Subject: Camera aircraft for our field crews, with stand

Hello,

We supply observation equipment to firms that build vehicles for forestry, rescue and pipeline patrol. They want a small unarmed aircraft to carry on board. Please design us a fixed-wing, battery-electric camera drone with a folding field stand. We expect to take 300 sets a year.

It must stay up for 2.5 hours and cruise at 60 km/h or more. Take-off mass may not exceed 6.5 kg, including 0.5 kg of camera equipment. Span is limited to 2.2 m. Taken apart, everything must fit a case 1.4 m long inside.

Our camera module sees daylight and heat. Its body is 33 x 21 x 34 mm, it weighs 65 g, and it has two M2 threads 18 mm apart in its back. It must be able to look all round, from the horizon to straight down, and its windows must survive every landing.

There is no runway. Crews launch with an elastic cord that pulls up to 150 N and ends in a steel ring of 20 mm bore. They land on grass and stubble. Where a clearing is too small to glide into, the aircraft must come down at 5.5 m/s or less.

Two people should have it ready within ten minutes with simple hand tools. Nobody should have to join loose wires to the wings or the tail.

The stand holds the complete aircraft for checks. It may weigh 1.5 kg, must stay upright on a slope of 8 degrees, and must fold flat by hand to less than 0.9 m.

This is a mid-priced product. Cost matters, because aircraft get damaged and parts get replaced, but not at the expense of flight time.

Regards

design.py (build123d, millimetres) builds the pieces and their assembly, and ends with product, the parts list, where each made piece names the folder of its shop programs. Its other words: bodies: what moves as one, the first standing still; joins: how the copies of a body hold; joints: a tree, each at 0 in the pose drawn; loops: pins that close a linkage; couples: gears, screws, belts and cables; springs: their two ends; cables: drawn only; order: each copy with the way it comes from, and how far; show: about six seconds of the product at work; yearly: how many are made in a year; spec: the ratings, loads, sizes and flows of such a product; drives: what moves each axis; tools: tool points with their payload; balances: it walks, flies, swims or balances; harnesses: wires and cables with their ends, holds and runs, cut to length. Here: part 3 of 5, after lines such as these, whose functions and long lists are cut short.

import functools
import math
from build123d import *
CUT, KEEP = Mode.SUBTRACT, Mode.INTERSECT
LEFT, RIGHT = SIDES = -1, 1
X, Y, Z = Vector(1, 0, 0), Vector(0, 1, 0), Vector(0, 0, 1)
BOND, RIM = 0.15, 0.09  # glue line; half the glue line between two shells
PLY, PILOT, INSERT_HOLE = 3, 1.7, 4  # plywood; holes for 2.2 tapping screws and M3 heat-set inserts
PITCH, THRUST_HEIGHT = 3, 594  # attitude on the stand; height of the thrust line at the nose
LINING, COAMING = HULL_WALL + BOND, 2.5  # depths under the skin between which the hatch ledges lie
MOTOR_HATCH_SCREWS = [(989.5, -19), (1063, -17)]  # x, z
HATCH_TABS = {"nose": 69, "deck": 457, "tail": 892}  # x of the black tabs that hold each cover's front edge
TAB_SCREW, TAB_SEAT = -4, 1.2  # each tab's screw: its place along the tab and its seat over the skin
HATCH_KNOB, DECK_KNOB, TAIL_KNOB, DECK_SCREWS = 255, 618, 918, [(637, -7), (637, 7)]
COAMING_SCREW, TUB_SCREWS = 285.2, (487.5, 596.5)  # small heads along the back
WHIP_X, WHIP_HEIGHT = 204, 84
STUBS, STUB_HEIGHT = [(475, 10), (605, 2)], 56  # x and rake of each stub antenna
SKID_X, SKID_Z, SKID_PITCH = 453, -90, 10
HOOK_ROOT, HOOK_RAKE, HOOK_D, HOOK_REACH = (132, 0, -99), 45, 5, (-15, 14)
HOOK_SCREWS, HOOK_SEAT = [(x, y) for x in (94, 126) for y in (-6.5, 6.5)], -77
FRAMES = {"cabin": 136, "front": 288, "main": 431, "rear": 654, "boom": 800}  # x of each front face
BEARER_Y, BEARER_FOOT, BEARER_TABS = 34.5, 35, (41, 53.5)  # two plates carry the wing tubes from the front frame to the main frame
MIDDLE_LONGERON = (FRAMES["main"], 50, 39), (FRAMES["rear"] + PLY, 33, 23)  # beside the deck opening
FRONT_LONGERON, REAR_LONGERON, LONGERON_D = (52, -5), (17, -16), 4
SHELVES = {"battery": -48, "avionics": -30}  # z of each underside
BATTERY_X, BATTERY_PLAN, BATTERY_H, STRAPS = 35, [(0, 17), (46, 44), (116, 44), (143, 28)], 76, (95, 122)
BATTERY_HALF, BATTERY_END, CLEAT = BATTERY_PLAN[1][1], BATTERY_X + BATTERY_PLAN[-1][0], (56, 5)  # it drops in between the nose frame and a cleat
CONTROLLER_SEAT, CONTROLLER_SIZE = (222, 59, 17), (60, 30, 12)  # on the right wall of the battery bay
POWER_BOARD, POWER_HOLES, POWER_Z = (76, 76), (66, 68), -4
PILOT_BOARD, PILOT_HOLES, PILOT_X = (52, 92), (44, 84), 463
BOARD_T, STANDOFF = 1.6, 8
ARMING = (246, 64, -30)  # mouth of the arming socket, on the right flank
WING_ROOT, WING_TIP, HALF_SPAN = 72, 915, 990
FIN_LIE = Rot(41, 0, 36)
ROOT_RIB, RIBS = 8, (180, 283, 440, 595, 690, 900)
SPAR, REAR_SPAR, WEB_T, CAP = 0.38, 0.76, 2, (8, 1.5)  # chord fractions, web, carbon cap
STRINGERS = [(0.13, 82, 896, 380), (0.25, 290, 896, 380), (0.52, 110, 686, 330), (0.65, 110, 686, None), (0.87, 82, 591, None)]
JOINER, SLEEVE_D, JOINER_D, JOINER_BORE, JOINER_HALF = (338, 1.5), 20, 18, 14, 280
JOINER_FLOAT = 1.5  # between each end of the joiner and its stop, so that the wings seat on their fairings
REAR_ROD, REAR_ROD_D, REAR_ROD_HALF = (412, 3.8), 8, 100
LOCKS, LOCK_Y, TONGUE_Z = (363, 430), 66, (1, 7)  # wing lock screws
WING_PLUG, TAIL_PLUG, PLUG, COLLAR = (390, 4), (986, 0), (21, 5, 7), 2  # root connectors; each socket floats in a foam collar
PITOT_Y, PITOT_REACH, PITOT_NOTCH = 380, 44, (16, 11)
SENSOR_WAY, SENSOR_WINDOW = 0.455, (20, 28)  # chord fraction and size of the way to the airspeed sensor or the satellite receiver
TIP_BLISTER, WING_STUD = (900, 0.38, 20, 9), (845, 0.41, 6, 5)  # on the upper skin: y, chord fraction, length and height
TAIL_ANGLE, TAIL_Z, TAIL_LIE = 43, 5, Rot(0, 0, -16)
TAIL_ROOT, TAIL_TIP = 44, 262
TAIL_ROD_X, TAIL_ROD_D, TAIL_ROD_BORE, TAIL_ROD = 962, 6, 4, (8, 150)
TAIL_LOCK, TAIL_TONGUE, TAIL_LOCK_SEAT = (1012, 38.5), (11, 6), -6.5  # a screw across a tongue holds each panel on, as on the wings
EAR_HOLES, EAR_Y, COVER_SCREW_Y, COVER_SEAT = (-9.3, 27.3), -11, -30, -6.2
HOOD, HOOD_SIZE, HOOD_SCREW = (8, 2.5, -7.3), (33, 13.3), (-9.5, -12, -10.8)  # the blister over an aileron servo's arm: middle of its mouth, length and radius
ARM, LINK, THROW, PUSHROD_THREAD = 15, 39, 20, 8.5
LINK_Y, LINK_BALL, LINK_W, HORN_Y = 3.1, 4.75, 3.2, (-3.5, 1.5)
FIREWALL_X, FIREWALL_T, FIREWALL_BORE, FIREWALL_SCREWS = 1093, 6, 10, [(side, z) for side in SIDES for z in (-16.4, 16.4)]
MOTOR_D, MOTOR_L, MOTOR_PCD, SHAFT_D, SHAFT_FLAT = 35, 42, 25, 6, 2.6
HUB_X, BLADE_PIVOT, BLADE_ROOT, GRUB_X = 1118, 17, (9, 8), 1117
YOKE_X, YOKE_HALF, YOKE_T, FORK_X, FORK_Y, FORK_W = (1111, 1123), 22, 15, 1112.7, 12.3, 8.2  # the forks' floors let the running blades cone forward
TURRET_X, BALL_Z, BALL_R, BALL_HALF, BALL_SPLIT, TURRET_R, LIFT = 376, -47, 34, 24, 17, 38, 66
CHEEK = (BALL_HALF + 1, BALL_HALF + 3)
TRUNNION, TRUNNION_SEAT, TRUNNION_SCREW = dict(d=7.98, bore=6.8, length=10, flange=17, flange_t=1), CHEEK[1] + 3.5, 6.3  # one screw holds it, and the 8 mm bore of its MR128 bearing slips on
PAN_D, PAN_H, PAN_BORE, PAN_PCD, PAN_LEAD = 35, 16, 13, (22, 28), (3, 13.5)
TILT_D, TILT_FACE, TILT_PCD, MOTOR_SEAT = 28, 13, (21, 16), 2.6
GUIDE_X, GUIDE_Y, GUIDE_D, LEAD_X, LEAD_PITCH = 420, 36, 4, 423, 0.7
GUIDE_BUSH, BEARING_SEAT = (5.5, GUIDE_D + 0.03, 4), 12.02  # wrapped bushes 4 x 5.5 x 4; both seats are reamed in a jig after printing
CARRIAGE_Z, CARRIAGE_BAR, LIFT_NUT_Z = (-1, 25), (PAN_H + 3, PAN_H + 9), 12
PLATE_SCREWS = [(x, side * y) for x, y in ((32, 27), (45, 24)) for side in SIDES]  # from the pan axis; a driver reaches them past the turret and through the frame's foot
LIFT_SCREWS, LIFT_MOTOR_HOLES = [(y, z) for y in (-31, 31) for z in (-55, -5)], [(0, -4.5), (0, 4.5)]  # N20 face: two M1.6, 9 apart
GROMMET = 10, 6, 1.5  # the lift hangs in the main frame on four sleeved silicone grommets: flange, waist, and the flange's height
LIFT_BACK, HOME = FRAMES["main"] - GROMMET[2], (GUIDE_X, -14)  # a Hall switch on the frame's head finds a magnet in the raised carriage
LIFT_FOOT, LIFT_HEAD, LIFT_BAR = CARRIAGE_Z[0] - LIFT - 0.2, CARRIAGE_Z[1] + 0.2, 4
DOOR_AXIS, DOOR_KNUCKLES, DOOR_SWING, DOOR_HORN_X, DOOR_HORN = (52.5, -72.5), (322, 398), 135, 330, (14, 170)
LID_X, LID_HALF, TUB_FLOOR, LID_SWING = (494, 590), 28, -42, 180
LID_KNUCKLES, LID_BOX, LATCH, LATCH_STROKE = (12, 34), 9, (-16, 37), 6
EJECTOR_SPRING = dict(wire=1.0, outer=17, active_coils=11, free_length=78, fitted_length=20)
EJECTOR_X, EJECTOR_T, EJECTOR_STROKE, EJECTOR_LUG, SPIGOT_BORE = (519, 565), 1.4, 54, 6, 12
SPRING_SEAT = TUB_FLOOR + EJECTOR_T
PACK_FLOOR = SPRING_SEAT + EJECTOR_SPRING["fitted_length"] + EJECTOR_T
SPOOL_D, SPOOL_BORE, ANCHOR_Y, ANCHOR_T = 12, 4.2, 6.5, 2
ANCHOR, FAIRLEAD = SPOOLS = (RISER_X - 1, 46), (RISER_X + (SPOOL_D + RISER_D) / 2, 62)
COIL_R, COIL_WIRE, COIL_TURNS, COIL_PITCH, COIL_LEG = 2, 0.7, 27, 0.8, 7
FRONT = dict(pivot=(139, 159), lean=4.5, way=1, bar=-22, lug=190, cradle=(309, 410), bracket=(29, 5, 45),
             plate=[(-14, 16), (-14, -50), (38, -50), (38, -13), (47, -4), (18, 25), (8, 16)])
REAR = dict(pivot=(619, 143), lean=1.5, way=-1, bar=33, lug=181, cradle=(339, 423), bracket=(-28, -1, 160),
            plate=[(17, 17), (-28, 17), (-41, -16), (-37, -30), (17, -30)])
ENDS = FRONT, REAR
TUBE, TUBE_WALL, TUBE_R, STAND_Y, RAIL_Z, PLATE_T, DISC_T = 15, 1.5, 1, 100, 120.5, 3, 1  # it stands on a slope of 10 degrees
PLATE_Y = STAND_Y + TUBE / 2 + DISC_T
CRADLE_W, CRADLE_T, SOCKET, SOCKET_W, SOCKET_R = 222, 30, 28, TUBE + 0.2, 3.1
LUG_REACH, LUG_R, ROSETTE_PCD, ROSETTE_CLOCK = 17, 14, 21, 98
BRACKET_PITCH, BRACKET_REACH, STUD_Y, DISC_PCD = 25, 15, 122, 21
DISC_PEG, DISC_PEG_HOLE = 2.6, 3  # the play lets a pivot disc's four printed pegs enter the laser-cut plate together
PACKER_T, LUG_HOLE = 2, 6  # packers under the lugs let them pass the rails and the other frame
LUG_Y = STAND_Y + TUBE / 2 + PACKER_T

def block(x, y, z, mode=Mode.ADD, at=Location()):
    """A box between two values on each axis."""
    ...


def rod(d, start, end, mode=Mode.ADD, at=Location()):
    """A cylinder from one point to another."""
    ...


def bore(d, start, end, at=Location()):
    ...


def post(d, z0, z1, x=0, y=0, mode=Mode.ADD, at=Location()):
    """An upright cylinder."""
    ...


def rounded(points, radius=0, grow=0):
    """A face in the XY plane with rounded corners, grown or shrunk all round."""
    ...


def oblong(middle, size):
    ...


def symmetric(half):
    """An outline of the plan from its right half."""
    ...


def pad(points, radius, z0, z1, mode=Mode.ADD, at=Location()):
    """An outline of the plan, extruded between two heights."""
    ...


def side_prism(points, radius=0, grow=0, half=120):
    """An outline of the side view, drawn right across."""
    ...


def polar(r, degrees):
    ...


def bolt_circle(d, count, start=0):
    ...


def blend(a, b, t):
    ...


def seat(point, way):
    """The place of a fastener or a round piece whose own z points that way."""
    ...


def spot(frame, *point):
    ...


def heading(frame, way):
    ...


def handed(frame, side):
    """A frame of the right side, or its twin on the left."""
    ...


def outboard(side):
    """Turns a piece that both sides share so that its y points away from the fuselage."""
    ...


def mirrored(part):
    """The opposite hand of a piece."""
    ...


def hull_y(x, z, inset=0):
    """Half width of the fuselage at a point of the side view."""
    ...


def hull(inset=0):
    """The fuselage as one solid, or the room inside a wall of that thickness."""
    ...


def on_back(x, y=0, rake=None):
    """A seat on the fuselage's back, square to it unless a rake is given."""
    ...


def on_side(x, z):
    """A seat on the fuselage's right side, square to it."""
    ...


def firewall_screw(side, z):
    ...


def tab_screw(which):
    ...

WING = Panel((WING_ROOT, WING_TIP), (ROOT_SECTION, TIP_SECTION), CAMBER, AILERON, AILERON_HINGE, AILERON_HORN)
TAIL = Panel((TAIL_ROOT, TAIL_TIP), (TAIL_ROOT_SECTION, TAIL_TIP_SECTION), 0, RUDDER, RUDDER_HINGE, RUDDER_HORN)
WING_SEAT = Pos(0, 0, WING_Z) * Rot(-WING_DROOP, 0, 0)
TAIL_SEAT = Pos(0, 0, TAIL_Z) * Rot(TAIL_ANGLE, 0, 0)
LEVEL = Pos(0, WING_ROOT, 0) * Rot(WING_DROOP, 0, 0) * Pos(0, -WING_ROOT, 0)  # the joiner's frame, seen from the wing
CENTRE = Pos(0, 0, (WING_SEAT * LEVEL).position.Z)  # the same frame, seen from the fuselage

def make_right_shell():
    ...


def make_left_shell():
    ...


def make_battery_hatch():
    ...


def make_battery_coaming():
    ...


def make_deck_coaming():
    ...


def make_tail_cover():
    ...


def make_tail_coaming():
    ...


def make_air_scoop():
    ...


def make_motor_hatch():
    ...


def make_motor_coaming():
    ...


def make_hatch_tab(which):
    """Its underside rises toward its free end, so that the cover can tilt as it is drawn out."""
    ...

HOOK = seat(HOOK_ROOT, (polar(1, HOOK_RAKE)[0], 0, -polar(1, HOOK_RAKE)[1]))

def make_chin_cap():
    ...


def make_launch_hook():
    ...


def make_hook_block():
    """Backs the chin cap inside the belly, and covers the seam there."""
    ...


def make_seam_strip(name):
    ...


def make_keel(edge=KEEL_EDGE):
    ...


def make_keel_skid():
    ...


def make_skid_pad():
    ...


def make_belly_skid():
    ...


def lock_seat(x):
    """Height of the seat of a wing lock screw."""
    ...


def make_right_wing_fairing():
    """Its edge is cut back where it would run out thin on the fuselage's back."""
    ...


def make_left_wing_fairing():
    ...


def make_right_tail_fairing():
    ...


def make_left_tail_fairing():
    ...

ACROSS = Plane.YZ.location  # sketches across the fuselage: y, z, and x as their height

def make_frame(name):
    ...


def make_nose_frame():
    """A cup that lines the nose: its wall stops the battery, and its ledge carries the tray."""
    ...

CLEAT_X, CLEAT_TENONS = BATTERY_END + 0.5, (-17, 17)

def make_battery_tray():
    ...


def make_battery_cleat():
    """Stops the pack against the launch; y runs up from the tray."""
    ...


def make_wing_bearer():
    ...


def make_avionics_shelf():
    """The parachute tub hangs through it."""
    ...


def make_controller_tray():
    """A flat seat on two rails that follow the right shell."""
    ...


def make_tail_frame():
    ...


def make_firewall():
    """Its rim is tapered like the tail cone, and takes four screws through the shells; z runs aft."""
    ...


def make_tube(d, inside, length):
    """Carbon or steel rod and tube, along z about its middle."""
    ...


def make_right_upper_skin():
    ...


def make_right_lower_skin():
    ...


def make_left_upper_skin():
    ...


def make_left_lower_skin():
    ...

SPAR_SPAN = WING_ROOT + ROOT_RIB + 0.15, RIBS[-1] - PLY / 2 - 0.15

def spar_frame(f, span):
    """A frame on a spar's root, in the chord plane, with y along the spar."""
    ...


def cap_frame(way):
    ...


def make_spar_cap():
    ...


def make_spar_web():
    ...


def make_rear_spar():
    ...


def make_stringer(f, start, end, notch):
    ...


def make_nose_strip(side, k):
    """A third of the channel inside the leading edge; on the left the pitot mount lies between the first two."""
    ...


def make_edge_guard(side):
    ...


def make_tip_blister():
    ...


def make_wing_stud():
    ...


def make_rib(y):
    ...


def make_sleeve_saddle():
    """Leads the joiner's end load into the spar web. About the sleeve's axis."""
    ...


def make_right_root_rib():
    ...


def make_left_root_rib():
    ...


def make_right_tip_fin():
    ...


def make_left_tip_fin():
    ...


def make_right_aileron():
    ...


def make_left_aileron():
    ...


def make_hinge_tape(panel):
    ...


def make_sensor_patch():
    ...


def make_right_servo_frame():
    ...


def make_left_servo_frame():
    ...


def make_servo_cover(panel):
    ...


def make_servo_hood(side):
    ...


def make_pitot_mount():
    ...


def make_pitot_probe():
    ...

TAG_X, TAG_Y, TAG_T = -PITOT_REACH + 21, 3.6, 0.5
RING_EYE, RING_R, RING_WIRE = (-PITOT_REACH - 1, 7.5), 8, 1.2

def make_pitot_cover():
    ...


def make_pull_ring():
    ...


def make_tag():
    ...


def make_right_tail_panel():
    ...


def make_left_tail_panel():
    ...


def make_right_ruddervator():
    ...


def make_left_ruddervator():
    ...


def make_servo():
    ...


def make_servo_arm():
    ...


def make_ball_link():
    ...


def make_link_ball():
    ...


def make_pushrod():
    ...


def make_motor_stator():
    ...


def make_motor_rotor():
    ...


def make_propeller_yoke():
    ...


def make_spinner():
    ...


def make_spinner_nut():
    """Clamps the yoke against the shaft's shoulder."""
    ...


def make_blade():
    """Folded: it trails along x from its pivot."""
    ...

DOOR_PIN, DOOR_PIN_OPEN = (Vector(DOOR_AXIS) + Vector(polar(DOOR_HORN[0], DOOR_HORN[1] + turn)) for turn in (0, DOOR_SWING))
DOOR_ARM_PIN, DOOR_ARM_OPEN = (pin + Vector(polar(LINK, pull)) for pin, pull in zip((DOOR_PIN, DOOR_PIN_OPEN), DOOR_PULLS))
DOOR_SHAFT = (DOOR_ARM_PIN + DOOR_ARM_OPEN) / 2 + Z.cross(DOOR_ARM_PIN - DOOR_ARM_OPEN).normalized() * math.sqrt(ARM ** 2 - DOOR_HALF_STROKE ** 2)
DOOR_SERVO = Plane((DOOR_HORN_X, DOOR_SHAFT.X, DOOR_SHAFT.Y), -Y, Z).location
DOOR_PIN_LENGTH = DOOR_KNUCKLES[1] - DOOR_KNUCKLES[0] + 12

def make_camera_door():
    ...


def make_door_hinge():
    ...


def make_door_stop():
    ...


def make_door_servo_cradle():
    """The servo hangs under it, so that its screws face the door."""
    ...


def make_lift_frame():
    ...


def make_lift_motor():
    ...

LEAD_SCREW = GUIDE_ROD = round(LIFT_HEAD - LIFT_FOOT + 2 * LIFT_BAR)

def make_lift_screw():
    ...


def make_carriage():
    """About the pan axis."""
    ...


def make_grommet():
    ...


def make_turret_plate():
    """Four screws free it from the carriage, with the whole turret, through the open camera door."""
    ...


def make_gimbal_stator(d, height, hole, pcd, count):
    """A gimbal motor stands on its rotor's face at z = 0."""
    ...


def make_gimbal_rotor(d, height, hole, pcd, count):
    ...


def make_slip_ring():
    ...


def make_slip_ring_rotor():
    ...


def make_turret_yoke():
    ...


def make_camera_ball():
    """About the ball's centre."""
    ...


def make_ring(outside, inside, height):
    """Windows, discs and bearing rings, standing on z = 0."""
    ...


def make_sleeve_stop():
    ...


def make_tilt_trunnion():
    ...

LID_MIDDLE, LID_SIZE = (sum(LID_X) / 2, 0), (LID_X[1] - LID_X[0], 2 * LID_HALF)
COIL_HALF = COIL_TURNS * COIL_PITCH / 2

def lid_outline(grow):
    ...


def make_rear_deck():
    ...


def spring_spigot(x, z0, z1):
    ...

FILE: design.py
def make_ejector_plate():
    with BuildPart() as plate:
        pad(lid_outline(-2.75), 5, SPRING_SEAT, PACK_FLOOR)
        block((LID_X[0] + 1, LID_X[1] - 1), (-EJECTOR_LUG / 2, EJECTOR_LUG / 2), (SPRING_SEAT, SPRING_SEAT + EJECTOR_LUG))
        pad(lid_outline(-3.75), 4, SPRING_SEAT, PACK_FLOOR - EJECTOR_T, CUT)
        for x in EJECTOR_X:
            spring_spigot(x, PACK_FLOOR - EJECTOR_T - 8, PACK_FLOOR - EJECTOR_T)
    return plate.part


def make_ejector_spring():
    return make_ring(EJECTOR_SPRING["outer"], EJECTOR_SPRING["outer"] - 2 * EJECTOR_SPRING["wire"], EJECTOR_SPRING["fitted_length"])


def make_riser_anchor():
    """One of two cheeks that hang the aircraft by its wing tubes."""
    with BuildPart() as cheek:
        add(side_prism([(323, 33), (350, 33), (380, 40), (420, 42), (420, 59), (385, 67.2), (350, 67.2), (323, 62)], 5, half=ANCHOR_T / 2))
        for (x, z), d in ((JOINER, SLEEVE_D), (REAR_ROD, REAR_ROD_D)):
            bore(d + 0.2, (x, -2, z), (x, 2, z), CENTRE)
        for x, z in SPOOLS:
            bore(SPOOL_BORE, (x, -2, z), (x, 2, z))
        bore(12, (393, -2, 53), (393, 2, 53))
    return cheek.part


def make_riser_spool():
    return make_ring(SPOOL_D, SPOOL_BORE, 2 * ANCHOR_Y)


def make_lid_spring():
    with BuildPart() as spring:
        rod(2 * COIL_R + COIL_WIRE, (-COIL_HALF - COIL_WIRE / 2, 0, 0), (COIL_HALF + COIL_WIRE / 2, 0, 0))
        bore(2 * COIL_R - COIL_WIRE, (-COIL_HALF - 1, 0, 0), (COIL_HALF + 1, 0, 0))
        for side in SIDES:
            rod(COIL_WIRE - 0.02, (side * COIL_HALF, 0, -COIL_R), (side * COIL_HALF, side * COIL_LEG, -COIL_R))
    return spring.part


def make_latch_actuator():
    with BuildPart() as case:
        block((0.1, 24), (-4.5, 4.5), (-4.5, 4.5))
        bore(2.06, (0, 0, 0), (8 + LATCH_STROKE, 0, 0))
    return case.part


def make_latch_pin():
    with BuildPart() as pin:
        rod(2, (-8.5, 0, 0), (8, 0, 0))
    return pin.part


def make_parachute():
    with BuildPart() as pack:
        pad(oblong((LID_MIDDLE[0] - 2.7, 0), (LID_SIZE[0] - 12, LID_SIZE[1] - 6.6)), 6, PACK_FLOOR, 70)
        block((-60, 60), (-30, 30), (-LID_BOX, 30), CUT, on_back(LID_MIDDLE[0]))
    return pack.part


# ---------------------------------------------------------------- electrics
def make_board(size, holes, pads=()):
    with BuildPart() as board:
        with BuildSketch():
            Rectangle(*size)
            with GridLocations(*holes, 2, 2):
                Circle(1.6, mode=CUT)
            for place, pitch, hole in pads:
                with Locations(place), GridLocations(pitch, 0, 2, 1):
                    Circle(hole / 2, mode=CUT)
        extrude(amount=BOARD_T)
    return board.part


def make_unit(length, width, height, radius=1.5):
    """A cased or shrink-wrapped bought unit, standing on z = 0."""
    with BuildPart() as unit:
        Box(length, width, height, align=(Align.CENTER, Align.CENTER, Align.MIN))
        fillet(unit.edges().filter_by(Axis.Z), radius)
    return unit.part


def make_finned_unit(length, width, height):
    with BuildPart() as unit:
        add(make_unit(length, width, height))
        with Locations((0, 0, height)), GridLocations(0, 4, 1, int(width / 4) - 1):
            Box(length - 14, 2, 5, mode=CUT)
    return unit.part


def make_satellite_receiver():
    with BuildPart() as unit:
        add(make_unit(20, 20, 8))
        pad(oblong((0, 0), (15, 15)), 2, 8, 12)
    return unit.part


def make_battery():
    with BuildPart() as pack:
        pad(symmetric(BATTERY_PLAN), 11, 0, BATTERY_H)
    return pack.part


def make_battery_strap():
    size = 2 * BATTERY_HALF, BATTERY_H + PLY
    with BuildPart() as strap:
        pad(oblong((0, size[1] / 2), (size[0] + 2.4, size[1] + 2.4)), 1.2, -10, 10, at=ACROSS)
        pad(oblong((0, size[1] / 2), size), 0, -10, 10, CUT, ACROSS)
    return strap.part


def make_standoff(rubber=False):
    with BuildPart() as pillar:
        if rubber:
            post(8, 0, STANDOFF)
        else:
            hexagon(5.5, 0, STANDOFF)
        post(3, -6, 0)
        post(3, STANDOFF - 4, STANDOFF, mode=CUT)
    return pillar.part


def make_arming_bracket():
    x, y, z = ARMING
    with BuildPart() as bracket:
        add(side_prism(oblong((x, z), (36, 26)), 5))
        add(hull(COAMING), mode=CUT)
        block((x - 10, x + 10), (y - 12, 80), (z - 6, z + 6))
        block((x - 20, x + 20), (0, 80), (z - 20, z + 20), KEEP)
        add(hull(LINING), mode=KEEP)
        block((x - 8 - BOND, x + 8 + BOND), (0, 80), (z - 4.2 - BOND, z + 4.2 + BOND), CUT)  # XT60 housing
    return bracket.part


def make_arming_socket():
    with BuildPart() as socket:
        block((-8, 8), (-4.2, 4.2), (-16, 0))
        block((-6.8, 6.8), (-3.2, 3.2), (-7, 0), CUT)
    return socket.part


def make_arming_plug():
    with BuildPart() as plug:
        block((-8, 8), (-4.2, 4.2), (0, 13))
        fillet(plug.edges().group_by(Axis.Z)[-1], 2)
        block((-6.82, 6.82), (-3.22, 3.22), (-6.5, 0))
    return plug.part


def make_root_connector(pins):
    """The mating face lies at y = 0; the half with pins lies outboard. Two pointed guide pins centre the socket before the contacts meet."""
    with BuildPart() as half:
        block((-PLUG[0] / 2, PLUG[0] / 2), (0, PLUG[1]) if pins else (-PLUG[1] - 0.3, -0.3), (-PLUG[2] / 2, PLUG[2] / 2))
        for x in (-5, -2.5, 0, 2.5, 5):
            for z in (-1.5, 1.5):
                rod(1 if pins else 1.1, (x, 0, z), (x, -3 if pins else -3.5, z), Mode.ADD if pins else CUT)
        for x in (-8.2, 8.2):
            if pins:
                rod(2.4, (x, 0, 0), (x, -3.2, 0))
                add(Solid.make_cone(1.2, 0.3, 2, Plane((x, -3.2, 0), z_dir=-Y)))
            else:
                bore(2.46, (x, 0, 0), (x, -6, 0))
    return half.part


def make_socket_collar():
    with BuildPart() as collar:
        pad(oblong((0, 0), (PLUG[0] + 2 * COLLAR, PLUG[2] + 2 * COLLAR)), 0, 0, PLUG[1])
        pad(oblong((0, 0), (PLUG[0], PLUG[2])), 0, 0, PLUG[1], CUT)
    return collar.part


def turned(profile):
    """A round piece about z from its (radius, height) outline."""
    add(Solid.revolve(Plane.XZ * rounded(profile), 360, Axis.Z))


def make_whip_antenna():
    with BuildPart() as whip:
        turned([(0, -8), (1.5, -8), (1.5, 0), (2.6, 0), (1.3, 16), (0.9, WHIP_HEIGHT - 4), (1.4, WHIP_HEIGHT - 4), (1.4, WHIP_HEIGHT), (0, WHIP_HEIGHT)])
    return whip.part


def make_stub_antenna():
    with BuildPart() as stub:
        turned([(0, 7), (3.175, 7), (3.175, 0), (4.4, 0), (4.4, 18), (6.2, 22), (6.2, STUB_HEIGHT - 1), (5.2, STUB_HEIGHT), (0, STUB_HEIGHT)])
    return stub.part


def hexagon(flats, z0, z1, mode=Mode.ADD):
    pad(bolt_circle(flats / math.cos(math.radians(30)), 6), 0, z0, z1, mode)


def make_antenna_socket():
    with BuildPart() as socket:
        post(6.35, 0, 12)
        hexagon(8, -2, 0)
        post(4, -8, -2)
    return socket.part


def make_whip_socket():
    with BuildPart() as socket:
        hexagon(7, -8, 0)
        post(3, -5.5, 0, mode=CUT)
    return socket.part


# ---------------------------------------------------------------- fasteners
def make_screw(d, length, head, height, key, domed=False):
    with BuildPart() as screw:
        if domed:
            turned([(0, 0), (head / 2, 0), (head / 2, 0.2 * height), (0.4 * head, 0.65 * height), (0.25 * head, height), (0, height)])
        else:
            post(head, 0, height)
            chamfer(screw.edges().sort_by(Axis.Z)[-1], 0.1 * height)
        post(d, -length, 0)
        if key:
            hexagon(key, 0.4 * height, height, CUT)
    return screw.part


def make_tapping_screw(d, length):
    with BuildPart() as screw:
        turned([(0, -length), (0.1 * d, -length), (d / 2, 0.8 * d - length), (d / 2, 0), (0.95 * d, 0), (0.95 * d, 0.48 * d), (0.64 * d, 0.83 * d), (0, 0.83 * d)])
        with Locations((0, 0, 0.83 * d)), PolarLocations(0, 2, angular_range=180):
            Box(d, 0.22 * d, d, mode=CUT)
    return screw.part


def make_set_screw(length):
    with BuildPart() as screw:
        post(3, -length, 0)
        hexagon(1.5, -1.5, 0, CUT)
    return screw.part


def make_insert():
    with BuildPart() as bush:
        post(INSERT_HOLE, -4, 0)
        Hole(1.5)
    return bush.part


def make_nut(d, flats, height, collar=0):
    with BuildPart() as nut:
        hexagon(flats, 0, height)
        if collar:
            post(0.92 * flats, height, height + collar)
        post(d, 0, height + collar, mode=CUT)
    return nut.part


# ---------------------------------------------------------------- stand
SIDEWAYS = Plane.XZ.location  # sketches in the side view: x, z, and -y as their height
FOOT_R = TUBE / 2


def pivot_frame(end):
    return Pos(end["pivot"][0], 0, end["pivot"][1])


def leg_frame(end):
    return pivot_frame(end) * Rot(0, -end["lean"], 0)


def upright_ends(end):
    """Foot and head of an upright, from its pivot."""
    return 3 - (end["pivot"][1] - FOOT_R) / math.cos(math.radians(end["lean"])), end["cradle"][0] + SOCKET


def square_tube(z0, z1, at=Location()):
    pad(oblong((0, 0), (TUBE, TUBE)), TUBE_R, z0, z1, at=at)
    pad(oblong((0, 0), (TUBE - 2 * TUBE_WALL,) * 2), 0, z0, z1, CUT, at)


def make_upright(end):
    with BuildPart() as upright:
        square_tube(*upright_ends(end))
        bore(5.2, (0, -TUBE, 0), (0, TUBE, 0))
    return upright.part


CROSSBAR = 2 * STAND_Y - TUBE


def make_crossbar():
    with BuildPart() as bar:
        square_tube(-CROSSBAR / 2, CROSSBAR / 2)
        bore(3, (0, 0, 0), (0, -TUBE, 0))  # vent for welding
    return bar.part


def rail_end(end):
    """Where the rail's axis meets the leg that stops against it."""
    lean = math.radians(end["lean"])
    return end["pivot"][0] + (end["pivot"][1] - RAIL_Z) * math.tan(lean) + end["way"] * (TUBE / 2 + 0.02) / math.cos(lean)


def make_rail():
    with BuildPart() as rail:
        square_tube(FRONT["pivot"][0], REAR["pivot"][0], ACROSS)
        for end in ENDS:
            block((0, -end["way"] * 30), (-20, 20), (-20, 20), CUT, Pos(rail_end(end), 0, 0) * Rot(0, -end["lean"], 0))
    return rail.part


def bracket_holes(end):
    x, z, angle = end["bracket"]
    return [(x + u, z + v) for u, v in bolt_circle(BRACKET_PITCH, 2, angle + 90)]


def make_corner_plate(end):
    with BuildPart() as plate:
        pad(end["plate"], 7, -PLATE_T / 2, PLATE_T / 2)
        Hole(2.6)
        with Locations(*bolt_circle(DISC_PCD, 4)):
            Hole(DISC_PEG_HOLE / 2)
        with Locations(*bracket_holes(end)):
            Hole(1.5)
    return plate.part


def make_lug():
    with BuildPart() as lug:
        with BuildSketch():
            Circle(LUG_R)
            Rectangle(LUG_REACH + TUBE / 2 - 2, 2 * LUG_R, align=(Align.MAX, Align.CENTER))
            with Locations(*bolt_circle(ROSETTE_PCD, 3, ROSETTE_CLOCK)):
                Circle(1.5, mode=CUT)
            Circle(LUG_HOLE / 2, mode=CUT)
        extrude(amount=PLATE_T / 2, both=True)
    return lug.part


def make_lug_packer():
    with BuildPart() as packer:
        pad(oblong((0, 0), (TUBE - 4, 2 * LUG_R)), 1, 0, PACKER_T)
    return packer.part


def make_pivot_disc():
    """The thrust washer between plate and upright; its four pegs show outside."""
    with BuildPart() as disc:
        post(27, -DISC_T + 0.1, 0)
        for x, y in bolt_circle(DISC_PCD, 4):
            post(DISC_PEG, 0, PLATE_T + 0.5, x, y)
        post(5.4, -2, 1, mode=CUT)
    return disc.part


def cradle_seat(end):
    """Right half of the hollow that takes the fuselage, as (y, height over the pivot), from the top down."""
    to_hull = (Pos(0, 0, THRUST_HEIGHT) * Rot(0, PITCH, 0)).inverse() * leg_frame(end)
    top, points = end["cradle"][1] + 2, []
    for angle in range(0, -91, -15):
        low, high = 0, 120
        for _ in range(14):
            r = (low + high) / 2
            y, z = polar(r, angle)
            inside = any(p.Y < hull_y(p.X, p.Z) - 1e-4 for p in (spot(to_hull, way * CRADLE_T / 2, y, top + z) for way in (1, -1)))
            low, high = (r, high) if inside else (low, r)
        points.append((y, top + z))
    return points


def hook_recess():
    """Outline and corner radius of the room for the launch hook in the front cradle's aft half."""
    return oblong((0, FRONT["cradle"][0] + 18), (12, 20)), 5.5


def make_cradle(end):
    """Lying flat: x across the stand, y up."""
    (bottom, top), half = end["cradle"], cradle_seat(end)
    with BuildPart() as cradle:
        with BuildSketch():
            with Locations((0, (bottom + top) / 2)):
                RectangleRounded(CRADLE_W, top - bottom, 2)
            with BuildLine():
                hollow = Spline(*half, *[(-y, z) for y, z in half[-2::-1]])
                Line(hollow @ 1, hollow @ 0)
            make_face(mode=CUT)
            with Locations((0, half[-1][1] + (11 if end is FRONT else 2))):  # room for the chin cap or for the keel
                Circle(29 if end is FRONT else 9, mode=CUT)
        extrude(amount=CRADLE_T / 2, both=True)
        if end is FRONT:
            pad(*hook_recess(), 0, CRADLE_T, CUT)
        for side in SIDES:
            pad(oblong((side * STAND_Y, 0), (SOCKET_W,) * 2), SOCKET_R, -bottom - SOCKET, -bottom, CUT, SIDEWAYS)
    return cradle.part


def make_foot():
    with BuildPart() as foot:
        with Locations((0, 0, -3)):
            Sphere(FOOT_R, arc_size2=0, align=(Align.CENTER, Align.CENTER, Align.MAX))
        pad(oblong((0, 0), (TUBE + 0.4,) * 2), TUBE_R, -3, 0)
        pad(oblong((0, 0), (TUBE - 2 * TUBE_WALL + 0.06,) * 2), 1, 0, 12)
    return foot.part


def ball_stud(x, rise):
    post(4, 1, rise, x)
    add(Pos(x, 0, rise) * Solid.make_sphere(3.5))


def make_gas_spring_rosette():
    with BuildPart() as rosette:
        post(27, 0, 1)
        ball_stud(0, STUD_Y - LUG_Y - PLATE_T)
        for x, y in bolt_circle(ROSETTE_PCD, 3):
            post(3.3, 0, 1, x, y, CUT)
    return rosette.part


def make_gas_spring_bracket():
    with BuildPart() as bracket:
        pad([(-5, -18), (5, -18), (5, -7), (20, -5), (20, 5), (5, 7), (5, 18), (-5, 18)], 3, 0, 1)
        ball_stud(BRACKET_REACH, STUD_Y - PLATE_Y - PLATE_T)
        for x, y in bolt_circle(BRACKET_PITCH, 2, 90):
            post(3.3, 0, 1, x, y, CUT)
    return bracket.part

def ball_socket():
    """About its ball; the stud enters from -z and the strut runs along x."""
    rod(11.5, (-6, 0, 0), (14, 0, 0))
    add(Solid.make_sphere(3.55), mode=CUT)
    post(5, -8, 0, mode=CUT)


def make_gas_spring_tube():
    with BuildPart() as tube:
        ball_socket()
        rod(10.5, (14, 0, 0), (104, 0, 0))
        add(Solid.make_torus(5.6, 1, Plane.YZ.offset(96)), mode=CUT)  # the crimp that holds its seal
        bore(4.06, (20, 0, 0), (104, 0, 0))
    return tube.part


def make_gas_spring_rod():
    with BuildPart() as piston:
        ball_socket()
        rod(4, (14, 0, 0), (105, 0, 0))
    return piston.part


# ---------------------------------------------------------------- places in the product
AIR = Pos(0, 0, THRUST_HEIGHT) * Rot(0, PITCH, 0)
WINGS = {side: AIR * handed(WING_SEAT, side) for side in SIDES}
ROOTS = {side: AIR * handed(WING_SEAT * LEVEL, side) for side in SIDES}
TAILS = {side: AIR * handed(TAIL_SEAT, side) for side in SIDES}
TURRET = AIR * Pos(TURRET_X, 0, 0)
PAN = TURRET * Rot(0, 0, 180)  # the camera looks forward
BALL = PAN * Pos(0, 0, BALL_Z)
TILT_MOTOR = BALL * Plane((0, TILT_FACE, 0), Z, Y).location
MOTOR = AIR * Pos(FIREWALL_X, 0, 0) * ACROSS
PITOT = WINGS[LEFT] * Pos(WING.section(PITOT_Y)[0], -PITOT_Y, 0)
AIR_SENSOR = WINGS[LEFT] * handed(spar_frame(SPAR, (PITOT_Y, WING_TIP))[0], LEFT) * Pos(WEB_T / 2 + 0.1 + 9, 0, -3)
POWER = AIR * Plane((FRAMES["front"] - STANDOFF, 0, POWER_Z), -Y, -X).location
AVIONICS_Z = SHELVES["avionics"] + PLY
AUTOPILOT = AIR * Pos(PILOT_X, 0, AVIONICS_Z + STANDOFF)
BACKUP = AUTOPILOT * Pos(2, -5, BOARD_T + 0.1)  # between the board's rows of sockets
RADIO = AIR * Plane((FRAMES["front"] - 0.1, 0, 50), -Y, -X).location
VIDEO = AIR * Plane((524, 1.4 - LID_HALF, 8), X, -Y).location  # on the parachute tub, so that it lifts out with the deck and its aerials
CONTROLLER = AIR * Plane(CONTROLLER_SEAT, X, -Y).location * Pos(0, 0, 0.1)
ARMING_SEAT = AIR * Plane(ARMING, X, Y).location
RECEIVER = WINGS[RIGHT] * spar_frame(SPAR, (PITOT_Y, WING_TIP))[0] * Pos(WEB_T / 2 + 0.1 + 10, 0, -2)  # its compass is far from pack and motor leads
PACK = AIR * Pos(BATTERY_X, 0, SHELVES["battery"] + PLY)
WHIP = AIR * on_back(WHIP_X, rake=2)
STUB_SEATS = [AIR * on_back(x, rake=rake) for x, rake in STUBS]
KNOBS = [AIR * on_back(x) for x in (HATCH_KNOB, TAIL_KNOB, DECK_KNOB)]
BOARD_POSTS = [board * Pos(x, y) for board, holes in ((POWER, POWER_HOLES), (AUTOPILOT, PILOT_HOLES)) for x, y in oblong((0, 0), holes)]
FRONT_LONGERON_X, REAR_LONGERON_X = (FRAMES["cabin"], FRAMES["main"] + PLY), (FRAMES["rear"], TAIL_ROD_X + 5)
MIDDLE_LONGERON_WAY = Vector(MIDDLE_LONGERON[1]) - Vector(MIDDLE_LONGERON[0])
LIFT_MOUNTS = [AIR * seat((FRAMES["main"], y, z), X) for y, z in LIFT_SCREWS]
ROOT_PLUGS = [places[side] * Pos(x, side * y, z) * outboard(side)
              for places, (x, z), y in ((ROOTS, WING_PLUG, WING_ROOT), (TAILS, TAIL_PLUG, TAIL_ROOT)) for side in SIDES]
FLIP = Rot(180, 0, 0)


def stringer_place(side, k):
    f, start, end, _ = STRINGERS[k]
    return WINGS[side] * handed(spar_frame(f, (start, end))[0], side) * outboard(side)


class Linkage:
    """A servo's place and hand, and the pins of its arm and of the horn that it works."""

    def __init__(self, name, frame, side, arm_pin, horn_pin):
        self.name, self.frame, self.axis = name, frame, heading(frame, Y)
        self.pins = [spot(frame, pin) for pin in (arm_pin, horn_pin)]
        self.case = frame * Rot(90 - 90 * side, 0, 0)
        self.arm = frame * Plane((0, 0, 0), arm_pin.cross(Y * side), -arm_pin).location
        aside, along = Y * side * LINK_Y, horn_pin - arm_pin
        self.links = [frame * Plane(pin + aside, way, way.cross(Y)).location for pin, way in ((arm_pin, along), (horn_pin, -along))]
        self.rod = frame * seat((arm_pin + horn_pin) / 2 + aside, along)
        self.screws = [frame * seat(pin + Y * side * (LINK_Y + LINK_W / 2), Y * side) for pin in (arm_pin, horn_pin)]
        self.nut = frame * seat(horn_pin + Y * side * HORN_Y[0], -Y * side)
        self.ear_screws = [frame * seat((x, side * EAR_Y, -1), -Z) for x in EAR_HOLES]
        self.cover_screws = [frame * seat((x, side * COVER_SCREW_Y, COVER_SEAT), -Z) for x in EAR_HOLES]


HANDS = {LEFT: "Left", RIGHT: "Right"}
SURFACES = [(f"{HANDS[side].lower()} {name}", panel, places[side], side)
            for name, panel, places in (("aileron", WING, WINGS), ("ruddervator", TAIL, TAILS)) for side in SIDES]
LINKAGES = [Linkage(name, place * handed(panel.servo, side), side, Vector(0, 0, -ARM), Vector(LINK, 0, -ARM)) for name, panel, place, side in SURFACES]
LINKAGES.append(Linkage("camera door", AIR * DOOR_SERVO, RIGHT, *(Vector(DOOR_SHAFT.X - p.X, 0, p.Y - DOOR_SHAFT.Y) for p in (DOOR_ARM_PIN, DOOR_PIN))))

CORNERS = [(end, side) for end in ENDS for side in SIDES]


def lug_place(end, side):
    return leg_frame(end) * Plane((end["way"] * LUG_REACH, side * (LUG_Y + PLATE_T / 2), end["lug"]), X * end["way"], -Y * end["way"]).location


def rosette_place(end, side):
    x, z = polar(1, ROSETTE_CLOCK)
    return leg_frame(end) * Plane((end["way"] * LUG_REACH, side * (LUG_Y + PLATE_T), end["lug"]), (end["way"] * x, 0, z), Y * side).location


def bracket_place(end, side):
    x, z, angle = end["bracket"]
    return pivot_frame(end) * Plane((x, side * (PLATE_Y + PLATE_T), z), (polar(1, angle)[0], 0, polar(1, angle)[1]), Y * side).location


def strut_balls(end, side):
    upper, lower = rosette_place(end, side).position, spot(bracket_place(end, side), BRACKET_REACH, 0, 0)
    return [Vector(p.X, side * STUD_Y, p.Z) for p in (upper, lower)]


def strut_place(end, side, k):
    balls = strut_balls(end, side)
    return Plane(balls[k], balls[1 - k] - balls[k], Y * side).location


def folded(end):
    """The turn after which the rear H-frame's cradle lies on the rails, and the front one's uprights on that cradle."""
    if end is REAR:
        return 90 - REAR["lean"]
    along, up = REAR["pivot"][0] - REAR["cradle"][1] - FRONT["pivot"][0], REAR["pivot"][1] + CRADLE_T / 2 - FRONT["pivot"][1]
    return round(90 + FRONT["lean"] - math.degrees(math.atan2(up, along) + math.asin(TUBE / 2 / math.hypot(along, up))), 1)


if __name__ == "__main__":
    connector_socket, connector_plug = make_root_connector(False), make_root_connector(True)
    small_screw, m2_screw, m3_screw = make_tapping_screw(2.2, 6.5), make_screw(2, 6, 3.8, 2, 1.5), make_screw(3, 8, 5.7, 1.65, 2, True)
    insert, servo, servo_arm, ball_link = make_insert(), make_servo(), make_servo_arm(), make_ball_link()
    long_m3_screw = make_screw(3, 10, 5.7, 1.65, 2, True)
    stand_screw, right_wing_cover, right_tail_cover = make_screw(3, 4, 5.7, 1.65, 2, True), make_servo_cover(WING), make_servo_cover(TAIL)
    assembly = Compound(children=[
        *[Pos(0, side * (PLATE_Y - TUBE / 2), RAIL_Z) * make_rail() for side in SIDES],  # Rail
        *[pivot_frame(FRONT) * Pos(0, side * (PLATE_Y + PLATE_T / 2), 0) * SIDEWAYS * make_corner_plate(FRONT) for side in SIDES],  # Front corner plate
        *[pivot_frame(REAR) * Pos(0, side * (PLATE_Y + PLATE_T / 2), 0) * SIDEWAYS * make_corner_plate(REAR) for side in SIDES],  # Rear corner plate
        *[leg_frame(FRONT) * Pos(0, side * STAND_Y, 0) * make_upright(FRONT) for side in SIDES],  # Front upright
        *[leg_frame(REAR) * Pos(0, side * STAND_Y, 0) * make_upright(REAR) for side in SIDES],  # Rear upright
        *[leg_frame(end) * Pos(0, 0, end["bar"]) * SIDEWAYS * make_crossbar() for end in ENDS],  # Crossbar
        *[lug_place(*corner) * make_lug() for corner in CORNERS],  # Lug
        *[leg_frame(end) * Plane((0, side * (LUG_Y - PACKER_T), end["lug"]), X, Y * side).location * make_lug_packer() for end, side in CORNERS],  # Lug packer
        *[leg_frame(end) * Pos(0, side * STAND_Y, upright_ends(end)[0]) * make_foot() for end, side in CORNERS],  # Foot
        leg_frame(FRONT) * ACROSS * make_cradle(FRONT),  # Front cradle-1
        leg_frame(REAR) * ACROSS * make_cradle(REAR),  # Rear cradle-1
        *[pivot_frame(end) * seat(Y * side * PLATE_Y, Y * side) * make_pivot_disc() for end, side in CORNERS],  # Pivot disc
        *[pivot_frame(end) * seat(Y * side * (PLATE_Y + PLATE_T), Y * side) * make_screw(5, 30, 9.5, 2.75, 3, True) for end, side in CORNERS],  # Pivot bolt
        *[pivot_frame(end) * seat(Y * side * (STAND_Y - TUBE / 2 - 0.1), -Y * side) * make_nut(5, 8, 4.7, 1.5) for end, side in CORNERS],  # Pivot nut
        *[rosette_place(*corner) * make_gas_spring_rosette() for corner in CORNERS],  # Gas spring rosette
        *[bracket_place(*corner) * make_gas_spring_bracket() for corner in CORNERS],  # Gas spring bracket
        *[strut_place(*corner, 0) * make_gas_spring_tube() for corner in CORNERS],  # Gas spring tube
        *[strut_place(*corner, 1) * make_gas_spring_rod() for corner in CORNERS],  # Gas spring rod
        *[rosette_place(*corner) * Pos(x, y, 1) * stand_screw for corner in CORNERS for x, y in bolt_circle(ROSETTE_PCD, 3)],  # Stand screw
        *[bracket_place(*corner) * Pos(x, y, 1) * stand_screw for corner in CORNERS for x, y in bolt_circle(BRACKET_PITCH, 2, 90)],  # Stand screw

        AIR * make_left_shell(),  # Left shell-1
        AIR * make_right_shell(),  # Right shell-1
        AIR * make_battery_hatch(),  # Battery hatch-1
        AIR * make_battery_coaming(),  # Battery coaming-1
        AIR * make_rear_deck(),  # Rear deck-1
        AIR * make_deck_coaming(),  # Deck coaming-1
        AIR * make_tail_cover(),  # Tail cover-1
        AIR * make_tail_coaming(),  # Tail coaming-1
        AIR * make_motor_hatch(),  # Motor hatch-1
        AIR * make_motor_coaming(),  # Motor coaming-1
        AIR * make_hatch_tab("nose"),  # Nose tab-1
        AIR * make_hatch_tab("deck"),  # Deck tab-1
        AIR * make_hatch_tab("tail"),  # Tail tab-1
        *[AIR * tab_screw(which) * Pos(0, 0, TAB_SEAT) * make_tapping_screw(2.2, 9.5) for which in HATCH_TABS],  # Tab screw
        *[knob * Pos(0, 0, 0.5) * make_screw(3, 8, 10, 6, 0) for knob in KNOBS],  # Hatch knob
        *[knob * Pos(0, 0, -1.8) * insert for knob in KNOBS],  # Insert
        AIR * make_chin_cap(),  # Chin cap-1
        AIR * make_keel(),  # Keel-1
        AIR * make_keel_skid(),  # Keel skid-1
        AIR * make_hook_block(),  # Hook block-1
        AIR * HOOK * Pos(0, 0, sum(HOOK_REACH) / 2) * make_launch_hook(),  # Launch hook-1
        *[AIR * Pos(x, y, HOOK_SEAT) * make_tapping_screw(2.9, 16) for x, y in HOOK_SCREWS],  # Hook screw
        AIR * make_skid_pad(),  # Skid pad-1
        AIR * Pos(SKID_X, 0, SKID_Z - 1.5) * make_belly_skid(),  # Belly skid-1
        *[AIR * seat((SKID_X, side * SKID_PITCH / 2, SKID_Z - 1.5), -Z) * make_tapping_screw(2.9, 16) for side in SIDES],  # Skid screw
        AIR * make_seam_strip("Front belly strip"),  # Front belly strip-1
        AIR * make_seam_strip("Middle belly strip"),  # Middle belly strip-1
        AIR * make_seam_strip("Boom belly strip"),  # Boom belly strip-1
        AIR * make_seam_strip("Middle back strip"),  # Middle back strip-1
        AIR * make_seam_strip("Boom back strip"),  # Boom back strip-1
        AIR * make_seam_strip("Tail back strip"),  # Tail back strip-1
        AIR * make_air_scoop(),  # Air scoop-1
        WINGS[LEFT] * make_left_wing_fairing(),  # Left wing fairing-1
        WINGS[RIGHT] * make_right_wing_fairing(),  # Right wing fairing-1
        TAILS[LEFT] * make_left_tail_fairing(),  # Left tail fairing-1
        TAILS[RIGHT] * make_right_tail_fairing(),  # Right tail fairing-1
        AIR * make_nose_frame(),  # Nose frame-1
        AIR * make_frame("cabin"),  # Cabin frame-1
        AIR * make_frame("front"),  # Front frame-1
        AIR * make_frame("main"),  # Main frame-1
        AIR * make_frame("rear"),  # Rear frame-1
        AIR * make_frame("boom"),  # Boom frame-1
        AIR * make_tail_frame(),  # Tail frame-1
        MOTOR * make_firewall(),  # Firewall-1
        *[AIR * firewall_screw(*screw) * make_screw(2.5, 5, 4.7, 1.4, 1.5, True) for screw in FIREWALL_SCREWS],  # Firewall screw
        *[AIR * Pos(0, side * BEARER_Y, 0) * make_wing_bearer() for side in SIDES],  # Wing bearer
        AIR * Pos(CLEAT_X, 0, SHELVES["battery"] + PLY) * ACROSS * make_battery_cleat(),  # Battery cleat-1
        AIR * Pos(0, 0, SHELVES["battery"]) * make_battery_tray(),  # Battery tray-1
        AIR * Pos(0, 0, SHELVES["avionics"]) * make_avionics_shelf(),  # Avionics shelf-1
        AIR * make_controller_tray(),  # Controller tray-1
        *[AIR * handed(seat(blend(*MIDDLE_LONGERON, 0.5), MIDDLE_LONGERON_WAY), side)
          * make_tube(LONGERON_D, 0, round(MIDDLE_LONGERON_WAY.length)) for side in SIDES],  # Middle longeron
        *[AIR * seat((sum(FRONT_LONGERON_X) / 2, side * FRONT_LONGERON[0], FRONT_LONGERON[1]), X)
          * make_tube(LONGERON_D, 0, FRONT_LONGERON_X[1] - FRONT_LONGERON_X[0]) for side in SIDES],  # Front longeron
        *[AIR * seat((sum(REAR_LONGERON_X) / 2, side * REAR_LONGERON[0], REAR_LONGERON[1]), X)
          * make_tube(LONGERON_D, 0, REAR_LONGERON_X[1] - REAR_LONGERON_X[0]) for side in SIDES],  # Rear longeron
        AIR * CENTRE * seat((JOINER[0], 0, JOINER[1]), Y) * make_tube(SLEEVE_D, JOINER_D + 0.1, 2 * WING_ROOT),  # Centre sleeve-1
        AIR * CENTRE * seat((JOINER[0], 0, JOINER[1]), Y) * make_tube(JOINER_D, JOINER_BORE, 2 * JOINER_HALF),  # Joiner-1
        AIR * CENTRE * seat((REAR_ROD[0], 0, REAR_ROD[1]), Y) * make_tube(REAR_ROD_D, 6, 2 * REAR_ROD_HALF),  # Rear rod-1
        *[place * connector_socket for place in ROOT_PLUGS],  # Root socket
        *[place * connector_plug for place in ROOT_PLUGS],  # Root plug
        *[place * SIDEWAYS * Pos(0, 0, 0.3) * make_socket_collar() for place in ROOT_PLUGS],  # Socket collar

        WINGS[LEFT] * make_left_upper_skin(),  # Left upper skin-1
        WINGS[LEFT] * make_left_lower_skin(),  # Left lower skin-1
        WINGS[RIGHT] * make_right_upper_skin(),  # Right upper skin-1
        WINGS[RIGHT] * make_right_lower_skin(),  # Right lower skin-1
        WINGS[LEFT] * make_left_root_rib(),  # Left root rib-1
        WINGS[RIGHT] * make_right_root_rib(),  # Right root rib-1
        WINGS[LEFT] * handed(FIN_LIE, LEFT) * make_left_tip_fin(),  # Left tip fin-1
        WINGS[RIGHT] * FIN_LIE * make_right_tip_fin(),  # Right tip fin-1
        WINGS[LEFT] * make_left_aileron(),  # Left aileron-1
        WINGS[RIGHT] * make_right_aileron(),  # Right aileron-1
        WINGS[LEFT] * make_left_servo_frame(),  # Left servo frame-1
        WINGS[RIGHT] * make_right_servo_frame(),  # Right servo frame-1
        WINGS[LEFT] * mirrored(right_wing_cover),  # Left wing servo cover-1
        WINGS[RIGHT] * right_wing_cover,  # Right wing servo cover-1
        WINGS[LEFT] * make_servo_hood(LEFT),  # Left servo hood-1
        WINGS[RIGHT] * make_servo_hood(RIGHT),  # Right servo hood-1
        *[WINGS[side] * handed(WING.servo * seat(HOOD_SCREW, -Z), side) * small_screw for side in SIDES],  # Hood screw
        *[WINGS[side] * Pos(0, side * RIBS[0], 0) * make_rib(RIBS[0]) for side in SIDES],  # Rib A
        *[WINGS[side] * Pos(0, side * RIBS[1], 0) * make_rib(RIBS[1]) for side in SIDES],  # Rib B
        *[WINGS[side] * Pos(0, side * RIBS[2], 0) * make_rib(RIBS[2]) for side in SIDES],  # Rib C
        *[WINGS[side] * Pos(0, side * RIBS[3], 0) * make_rib(RIBS[3]) for side in SIDES],  # Rib D
        *[WINGS[side] * Pos(0, side * RIBS[4], 0) * make_rib(RIBS[4]) for side in SIDES],  # Rib E
        *[WINGS[side] * Pos(0, side * RIBS[5], 0) * make_rib(RIBS[5]) for side in SIDES],  # Rib F
        *[WINGS[side] * handed(spar_frame(SPAR, SPAR_SPAN)[0], side) * outboard(side) * make_spar_web() for side in SIDES],  # Spar web
        *[WINGS[side] * handed(spar_frame(REAR_SPAR, SPAR_SPAN)[0], side) * outboard(side) * make_rear_spar() for side in SIDES],  # Rear spar
        *[stringer_place(side, 0) * make_stringer(*STRINGERS[0]) for side in SIDES],  # Stringer A
        *[stringer_place(side, 1) * make_stringer(*STRINGERS[1]) for side in SIDES],  # Stringer B
        *[stringer_place(side, 2) * make_stringer(*STRINGERS[2]) for side in SIDES],  # Stringer C
        *[stringer_place(side, 3) * make_stringer(*STRINGERS[3]) for side in SIDES],  # Stringer D
        *[stringer_place(side, 4) * make_stringer(*STRINGERS[4]) for side in SIDES],  # Stringer E
        WINGS[LEFT] * make_nose_strip(LEFT, 0),  # Left inner nose strip-1
        WINGS[LEFT] * make_nose_strip(LEFT, 1),  # Left middle nose strip-1
        WINGS[LEFT] * make_nose_strip(LEFT, 2),  # Left outer nose strip-1
        WINGS[RIGHT] * make_nose_strip(RIGHT, 0),  # Right inner nose strip-1
        WINGS[RIGHT] * make_nose_strip(RIGHT, 1),  # Right middle nose strip-1
        WINGS[RIGHT] * make_nose_strip(RIGHT, 2),  # Right outer nose strip-1
        WINGS[LEFT] * make_edge_guard(LEFT),  # Left edge guard-1
        WINGS[RIGHT] * make_edge_guard(RIGHT),  # Right edge guard-1
        *[WINGS[side] * handed(WING.film(*TIP_BLISTER[:2]), side) * make_tip_blister() for side in SIDES],  # Tip blister
        *[WINGS[side] * handed(WING.film(*WING_STUD[:2]), side) * make_wing_stud() for side in SIDES],  # Wing stud
        *[WINGS[side] * handed(cap_frame(way), side) * make_spar_cap() for side in SIDES for way in (1, -1)],  # Spar cap
        *[ROOTS[side] * seat((JOINER[0], side * (WING_ROOT + RIBS[1] + PLY) / 2, JOINER[1]), Y)
          * make_tube(SLEEVE_D, JOINER_D + 0.1, RIBS[1] + PLY - WING_ROOT) for side in SIDES],  # Wing sleeve
        *[ROOTS[side] * seat((JOINER[0], side * (JOINER_HALF + JOINER_FLOAT), JOINER[1]), Y * side) * make_sleeve_stop() for side in SIDES],  # Sleeve stop
        *[ROOTS[side] * Pos(JOINER[0], 0, JOINER[1]) * Rot(90 - 90 * side, 0, 0) * make_sleeve_saddle() for side in SIDES],  # Sleeve saddle
        *[ROOTS[side] * Pos(x, side * LOCK_Y, TONGUE_Z[1]) * insert for side in SIDES for x in LOCKS],  # Insert
        *[ROOTS[side] * Pos(LOCKS[0], side * LOCK_Y, lock_seat(LOCKS[0])) * make_screw(3, 16, 5.5, 3, 2.5) for side in SIDES],  # Front lock screw
        *[ROOTS[side] * Pos(LOCKS[1], side * LOCK_Y, lock_seat(LOCKS[1])) * make_screw(3, 10, 5.5, 3, 2.5) for side in SIDES],  # Rear lock screw
        *[WINGS[side] * handed(WING.tape, side) * make_hinge_tape(WING) for side in SIDES],  # Aileron hinge strip
        WINGS[LEFT] * make_pitot_mount(),  # Pitot mount-1
        PITOT * make_pitot_probe(),  # Pitot probe-1
        PITOT * make_pitot_cover(),  # Pitot cover-1
        PITOT * Pos(TAG_X, TAG_Y + 0.05, 0) * Rot(0, -15, 0) * SIDEWAYS * make_tag(),  # Tag-1
        PITOT * Pos(RING_EYE[0] + RING_R, RING_EYE[1], 0) * SIDEWAYS * make_pull_ring(),  # Pull ring-1
        AIR_SENSOR * make_unit(18, 20, 10),  # Airspeed sensor-1
        *[WINGS[side] * handed(WING.film(PITOT_Y, SENSOR_WAY, -1), side) * make_sensor_patch() for side in SIDES],  # Sensor patch

        TAILS[LEFT] * handed(TAIL_LIE, LEFT) * make_left_tail_panel(),  # Left tail panel-1
        TAILS[RIGHT] * TAIL_LIE * make_right_tail_panel(),  # Right tail panel-1
        TAILS[LEFT] * make_left_ruddervator(),  # Left ruddervator-1
        TAILS[RIGHT] * make_right_ruddervator(),  # Right ruddervator-1
        TAILS[LEFT] * mirrored(right_tail_cover),  # Left tail servo cover-1
        TAILS[RIGHT] * right_tail_cover,  # Right tail servo cover-1
        *[TAILS[side] * handed(TAIL.tape, side) * make_hinge_tape(TAIL) for side in SIDES],  # Tail hinge strip
        *[TAILS[side] * seat((TAIL_ROD_X, side * sum(TAIL_ROD) / 2, 0), Y) * make_tube(TAIL_ROD_D, TAIL_ROD_BORE, TAIL_ROD[1] - TAIL_ROD[0]) for side in SIDES],  # Tail rod
        *[TAILS[side] * Pos(TAIL_LOCK[0], side * TAIL_LOCK[1], TAIL_TONGUE[1] / 2) * insert for side in SIDES],  # Insert
        *[TAILS[side] * seat((TAIL_LOCK[0], side * TAIL_LOCK[1], TAIL_LOCK_SEAT), -Z) * long_m3_screw for side in SIDES],  # Tail lock screw

        *[linkage.case * servo for linkage in LINKAGES],  # Servo
        *[linkage.arm * servo_arm for linkage in LINKAGES],  # Servo arm
        *[place * ball_link for linkage in LINKAGES for place in linkage.links],  # Ball link
        *[place * make_link_ball() for linkage in LINKAGES for place in linkage.links],  # Link ball
        *[linkage.rod * make_pushrod() for linkage in LINKAGES],  # Pushrod
        *[linkage.screws[0] * m2_screw for linkage in LINKAGES],  # Arm screw
        *[linkage.screws[1] * make_screw(2, 10, 3.8, 2, 1.5) for linkage in LINKAGES],  # Horn screw
        *[linkage.nut * make_nut(2, 4, 1.6) for linkage in LINKAGES],  # Horn nut
        *[place * small_screw for linkage in LINKAGES[:4] for place in linkage.cover_screws],  # Small screw
        *[place * small_screw for place in LINKAGES[4].ear_screws],  # Small screw
        *[linkage.ear_screws[0] * small_screw for linkage in LINKAGES[:4]],  # Small screw
        *[AIR * on_side(x, z) * Pos(0, 0, 0.5) * small_screw for x, z in MOTOR_HATCH_SCREWS],  # Small screw
        AIR * on_back(COAMING_SCREW) * small_screw,  # Coaming screw-1
        *[AIR * on_back(x, y) * Pos(0, 0, 0.5) * make_tapping_screw(2.2, 9.5) for x, y in DECK_SCREWS + [(x, 0) for x in TUB_SCREWS]],  # Deck screw

        MOTOR * make_motor_stator(),  # Motor stator-1
        MOTOR * make_motor_rotor(),  # Motor rotor-1
        *[MOTOR * Pos(x, y, FIREWALL_T) * long_m3_screw for x, y in bolt_circle(MOTOR_PCD, 4, 45)],  # Motor screw
        AIR * make_propeller_yoke(),  # Propeller yoke-1
        AIR * make_spinner(),  # Spinner-1
        AIR * make_spinner_nut(),  # Spinner nut-1
        *[AIR * seat((GRUB_X, 0, way * (SHAFT_FLAT + 6)), Z * way) * make_set_screw(6) for way in (1, -1)],  # Grub screw
        *[AIR * Rot(90 - 90 * side, 0, 0) * Pos(HUB_X, BLADE_PIVOT, 0) * make_blade() for side in SIDES],  # Blade
        *[AIR * Rot(90 - 90 * side, 0, 0) * Pos(HUB_X, BLADE_PIVOT, YOKE_T / 2) * make_screw(3, 20, 5.7, 1.65, 2, True) for side in SIDES],  # Blade pin
        *[AIR * Rot(90 - 90 * side, 0, 0) * Pos(HUB_X, BLADE_PIVOT, -YOKE_T / 2) * FLIP * make_nut(3, 5.5, 2.4, 1.6) for side in SIDES],  # Blade nut

        AIR * make_camera_door(),  # Camera door-1
        AIR * make_door_hinge(),  # Door hinge-1
        AIR * make_door_stop(),  # Door stop-1
        AIR * seat((sum(DOOR_KNUCKLES) / 2, *DOOR_AXIS), X) * make_tube(2, 0, DOOR_PIN_LENGTH),  # Door pin-1
        AIR * DOOR_SERVO * make_door_servo_cradle(),  # Door servo cradle-1
        AIR * make_lift_frame(),  # Lift frame-1
        *[place * make_grommet() for place in LIFT_MOUNTS],  # Lift grommet
        *[place * Pos(0, 0, -GROMMET[2] - 2) * FLIP * make_screw(3, 12, 5.7, 1.65, 2, True) for place in LIFT_MOUNTS],  # Lift frame screw
        *[place * Pos(0, 0, PLY + GROMMET[2]) * make_ring(7, 3.2, 0.5) for place in LIFT_MOUNTS],  # Lift frame washer
        *[place * Pos(0, 0, PLY + GROMMET[2] + 0.5) * make_nut(3, 5.5, 2.4) for place in LIFT_MOUNTS],  # Lift frame nut
        AIR * Pos(*HOME, LIFT_HEAD + LIFT_BAR + 0.1) * make_unit(8, 6, 3, 1),  # Home switch-1
        AIR * Pos(*HOME, CARRIAGE_BAR[1] - 2.2) * make_ring(4, 0, 2),  # Home magnet-1
        *[AIR * seat((LEAD_X + x, y, LIFT_HEAD + LIFT_BAR - 2), -Z) * make_screw(1.6, 4, 3, 1.6, 1.5) for x, y in LIFT_MOTOR_HOLES],  # Lift motor screw
        AIR * Pos(LEAD_X, 0, LIFT_HEAD + LIFT_BAR) * make_lift_motor(),  # Lift motor-1
        AIR * Pos(LEAD_X, 0, LIFT_HEAD + LIFT_BAR) * make_lift_screw(),  # Lift screw-1
        AIR * Pos(LEAD_X, 0, LIFT_NUT_Z) * make_nut(4, 7, 3.2),  # Lift nut-1
        *[AIR * Pos(GUIDE_X, side * GUIDE_Y, (LIFT_FOOT + LIFT_HEAD) / 2) * make_tube(GUIDE_D, 0, GUIDE_ROD) for side in SIDES],  # Guide rod
        TURRET * make_carriage(),  # Carriage-1
        *[AIR * Pos(GUIDE_X, side * GUIDE_Y, z) * make_ring(*GUIDE_BUSH) for z in (CARRIAGE_Z[0], CARRIAGE_Z[1] - GUIDE_BUSH[2]) for side in SIDES],  # Guide bush
        *[TURRET * Pos(x, y, CARRIAGE_BAR[1]) * insert for x, y in PLATE_SCREWS],  # Insert
        TURRET * make_turret_plate(),  # Turret plate-1
        *[TURRET * Pos(x, y, PAN_H) * FLIP * m3_screw for x, y in PLATE_SCREWS],  # Plate screw
        TURRET * make_gimbal_stator(PAN_D, PAN_H, PAN_BORE, PAN_PCD[1], 3),  # Pan stator-1
        PAN * make_gimbal_rotor(PAN_D, PAN_H, PAN_BORE, PAN_PCD[0], 3),  # Pan rotor-1
        TURRET * make_slip_ring(),  # Slip ring-1
        TURRET * make_slip_ring_rotor(),  # Slip ring rotor-1
        PAN * make_turret_yoke(),  # Turret yoke-1
        TILT_MOTOR * make_gimbal_stator(TILT_D, CHEEK[0] - TILT_FACE, 0, TILT_PCD[1], 2),  # Tilt stator-1
        TILT_MOTOR * make_gimbal_rotor(TILT_D, CHEEK[0] - TILT_FACE, 0, TILT_PCD[0], 2),  # Tilt rotor-1
        BALL * Plane((0, -TRUNNION_SEAT, 0), -Z, Y).location * make_tilt_trunnion(),  # Tilt trunnion-1
        BALL * seat((0, -TRUNNION_SEAT - TRUNNION["flange_t"], -TRUNNION_SCREW), -Y) * small_screw,  # Trunnion screw-1
        BALL * seat((0, -BALL_HALF, 0), Y) * make_ring(9.94, 8, 3.5),  # Tilt bearing inner-1
        BALL * seat((0, -BALL_HALF, 0), Y) * make_ring(12, 10, 3.5),  # Tilt bearing outer-1
        BALL * make_camera_ball(),  # Camera ball-1
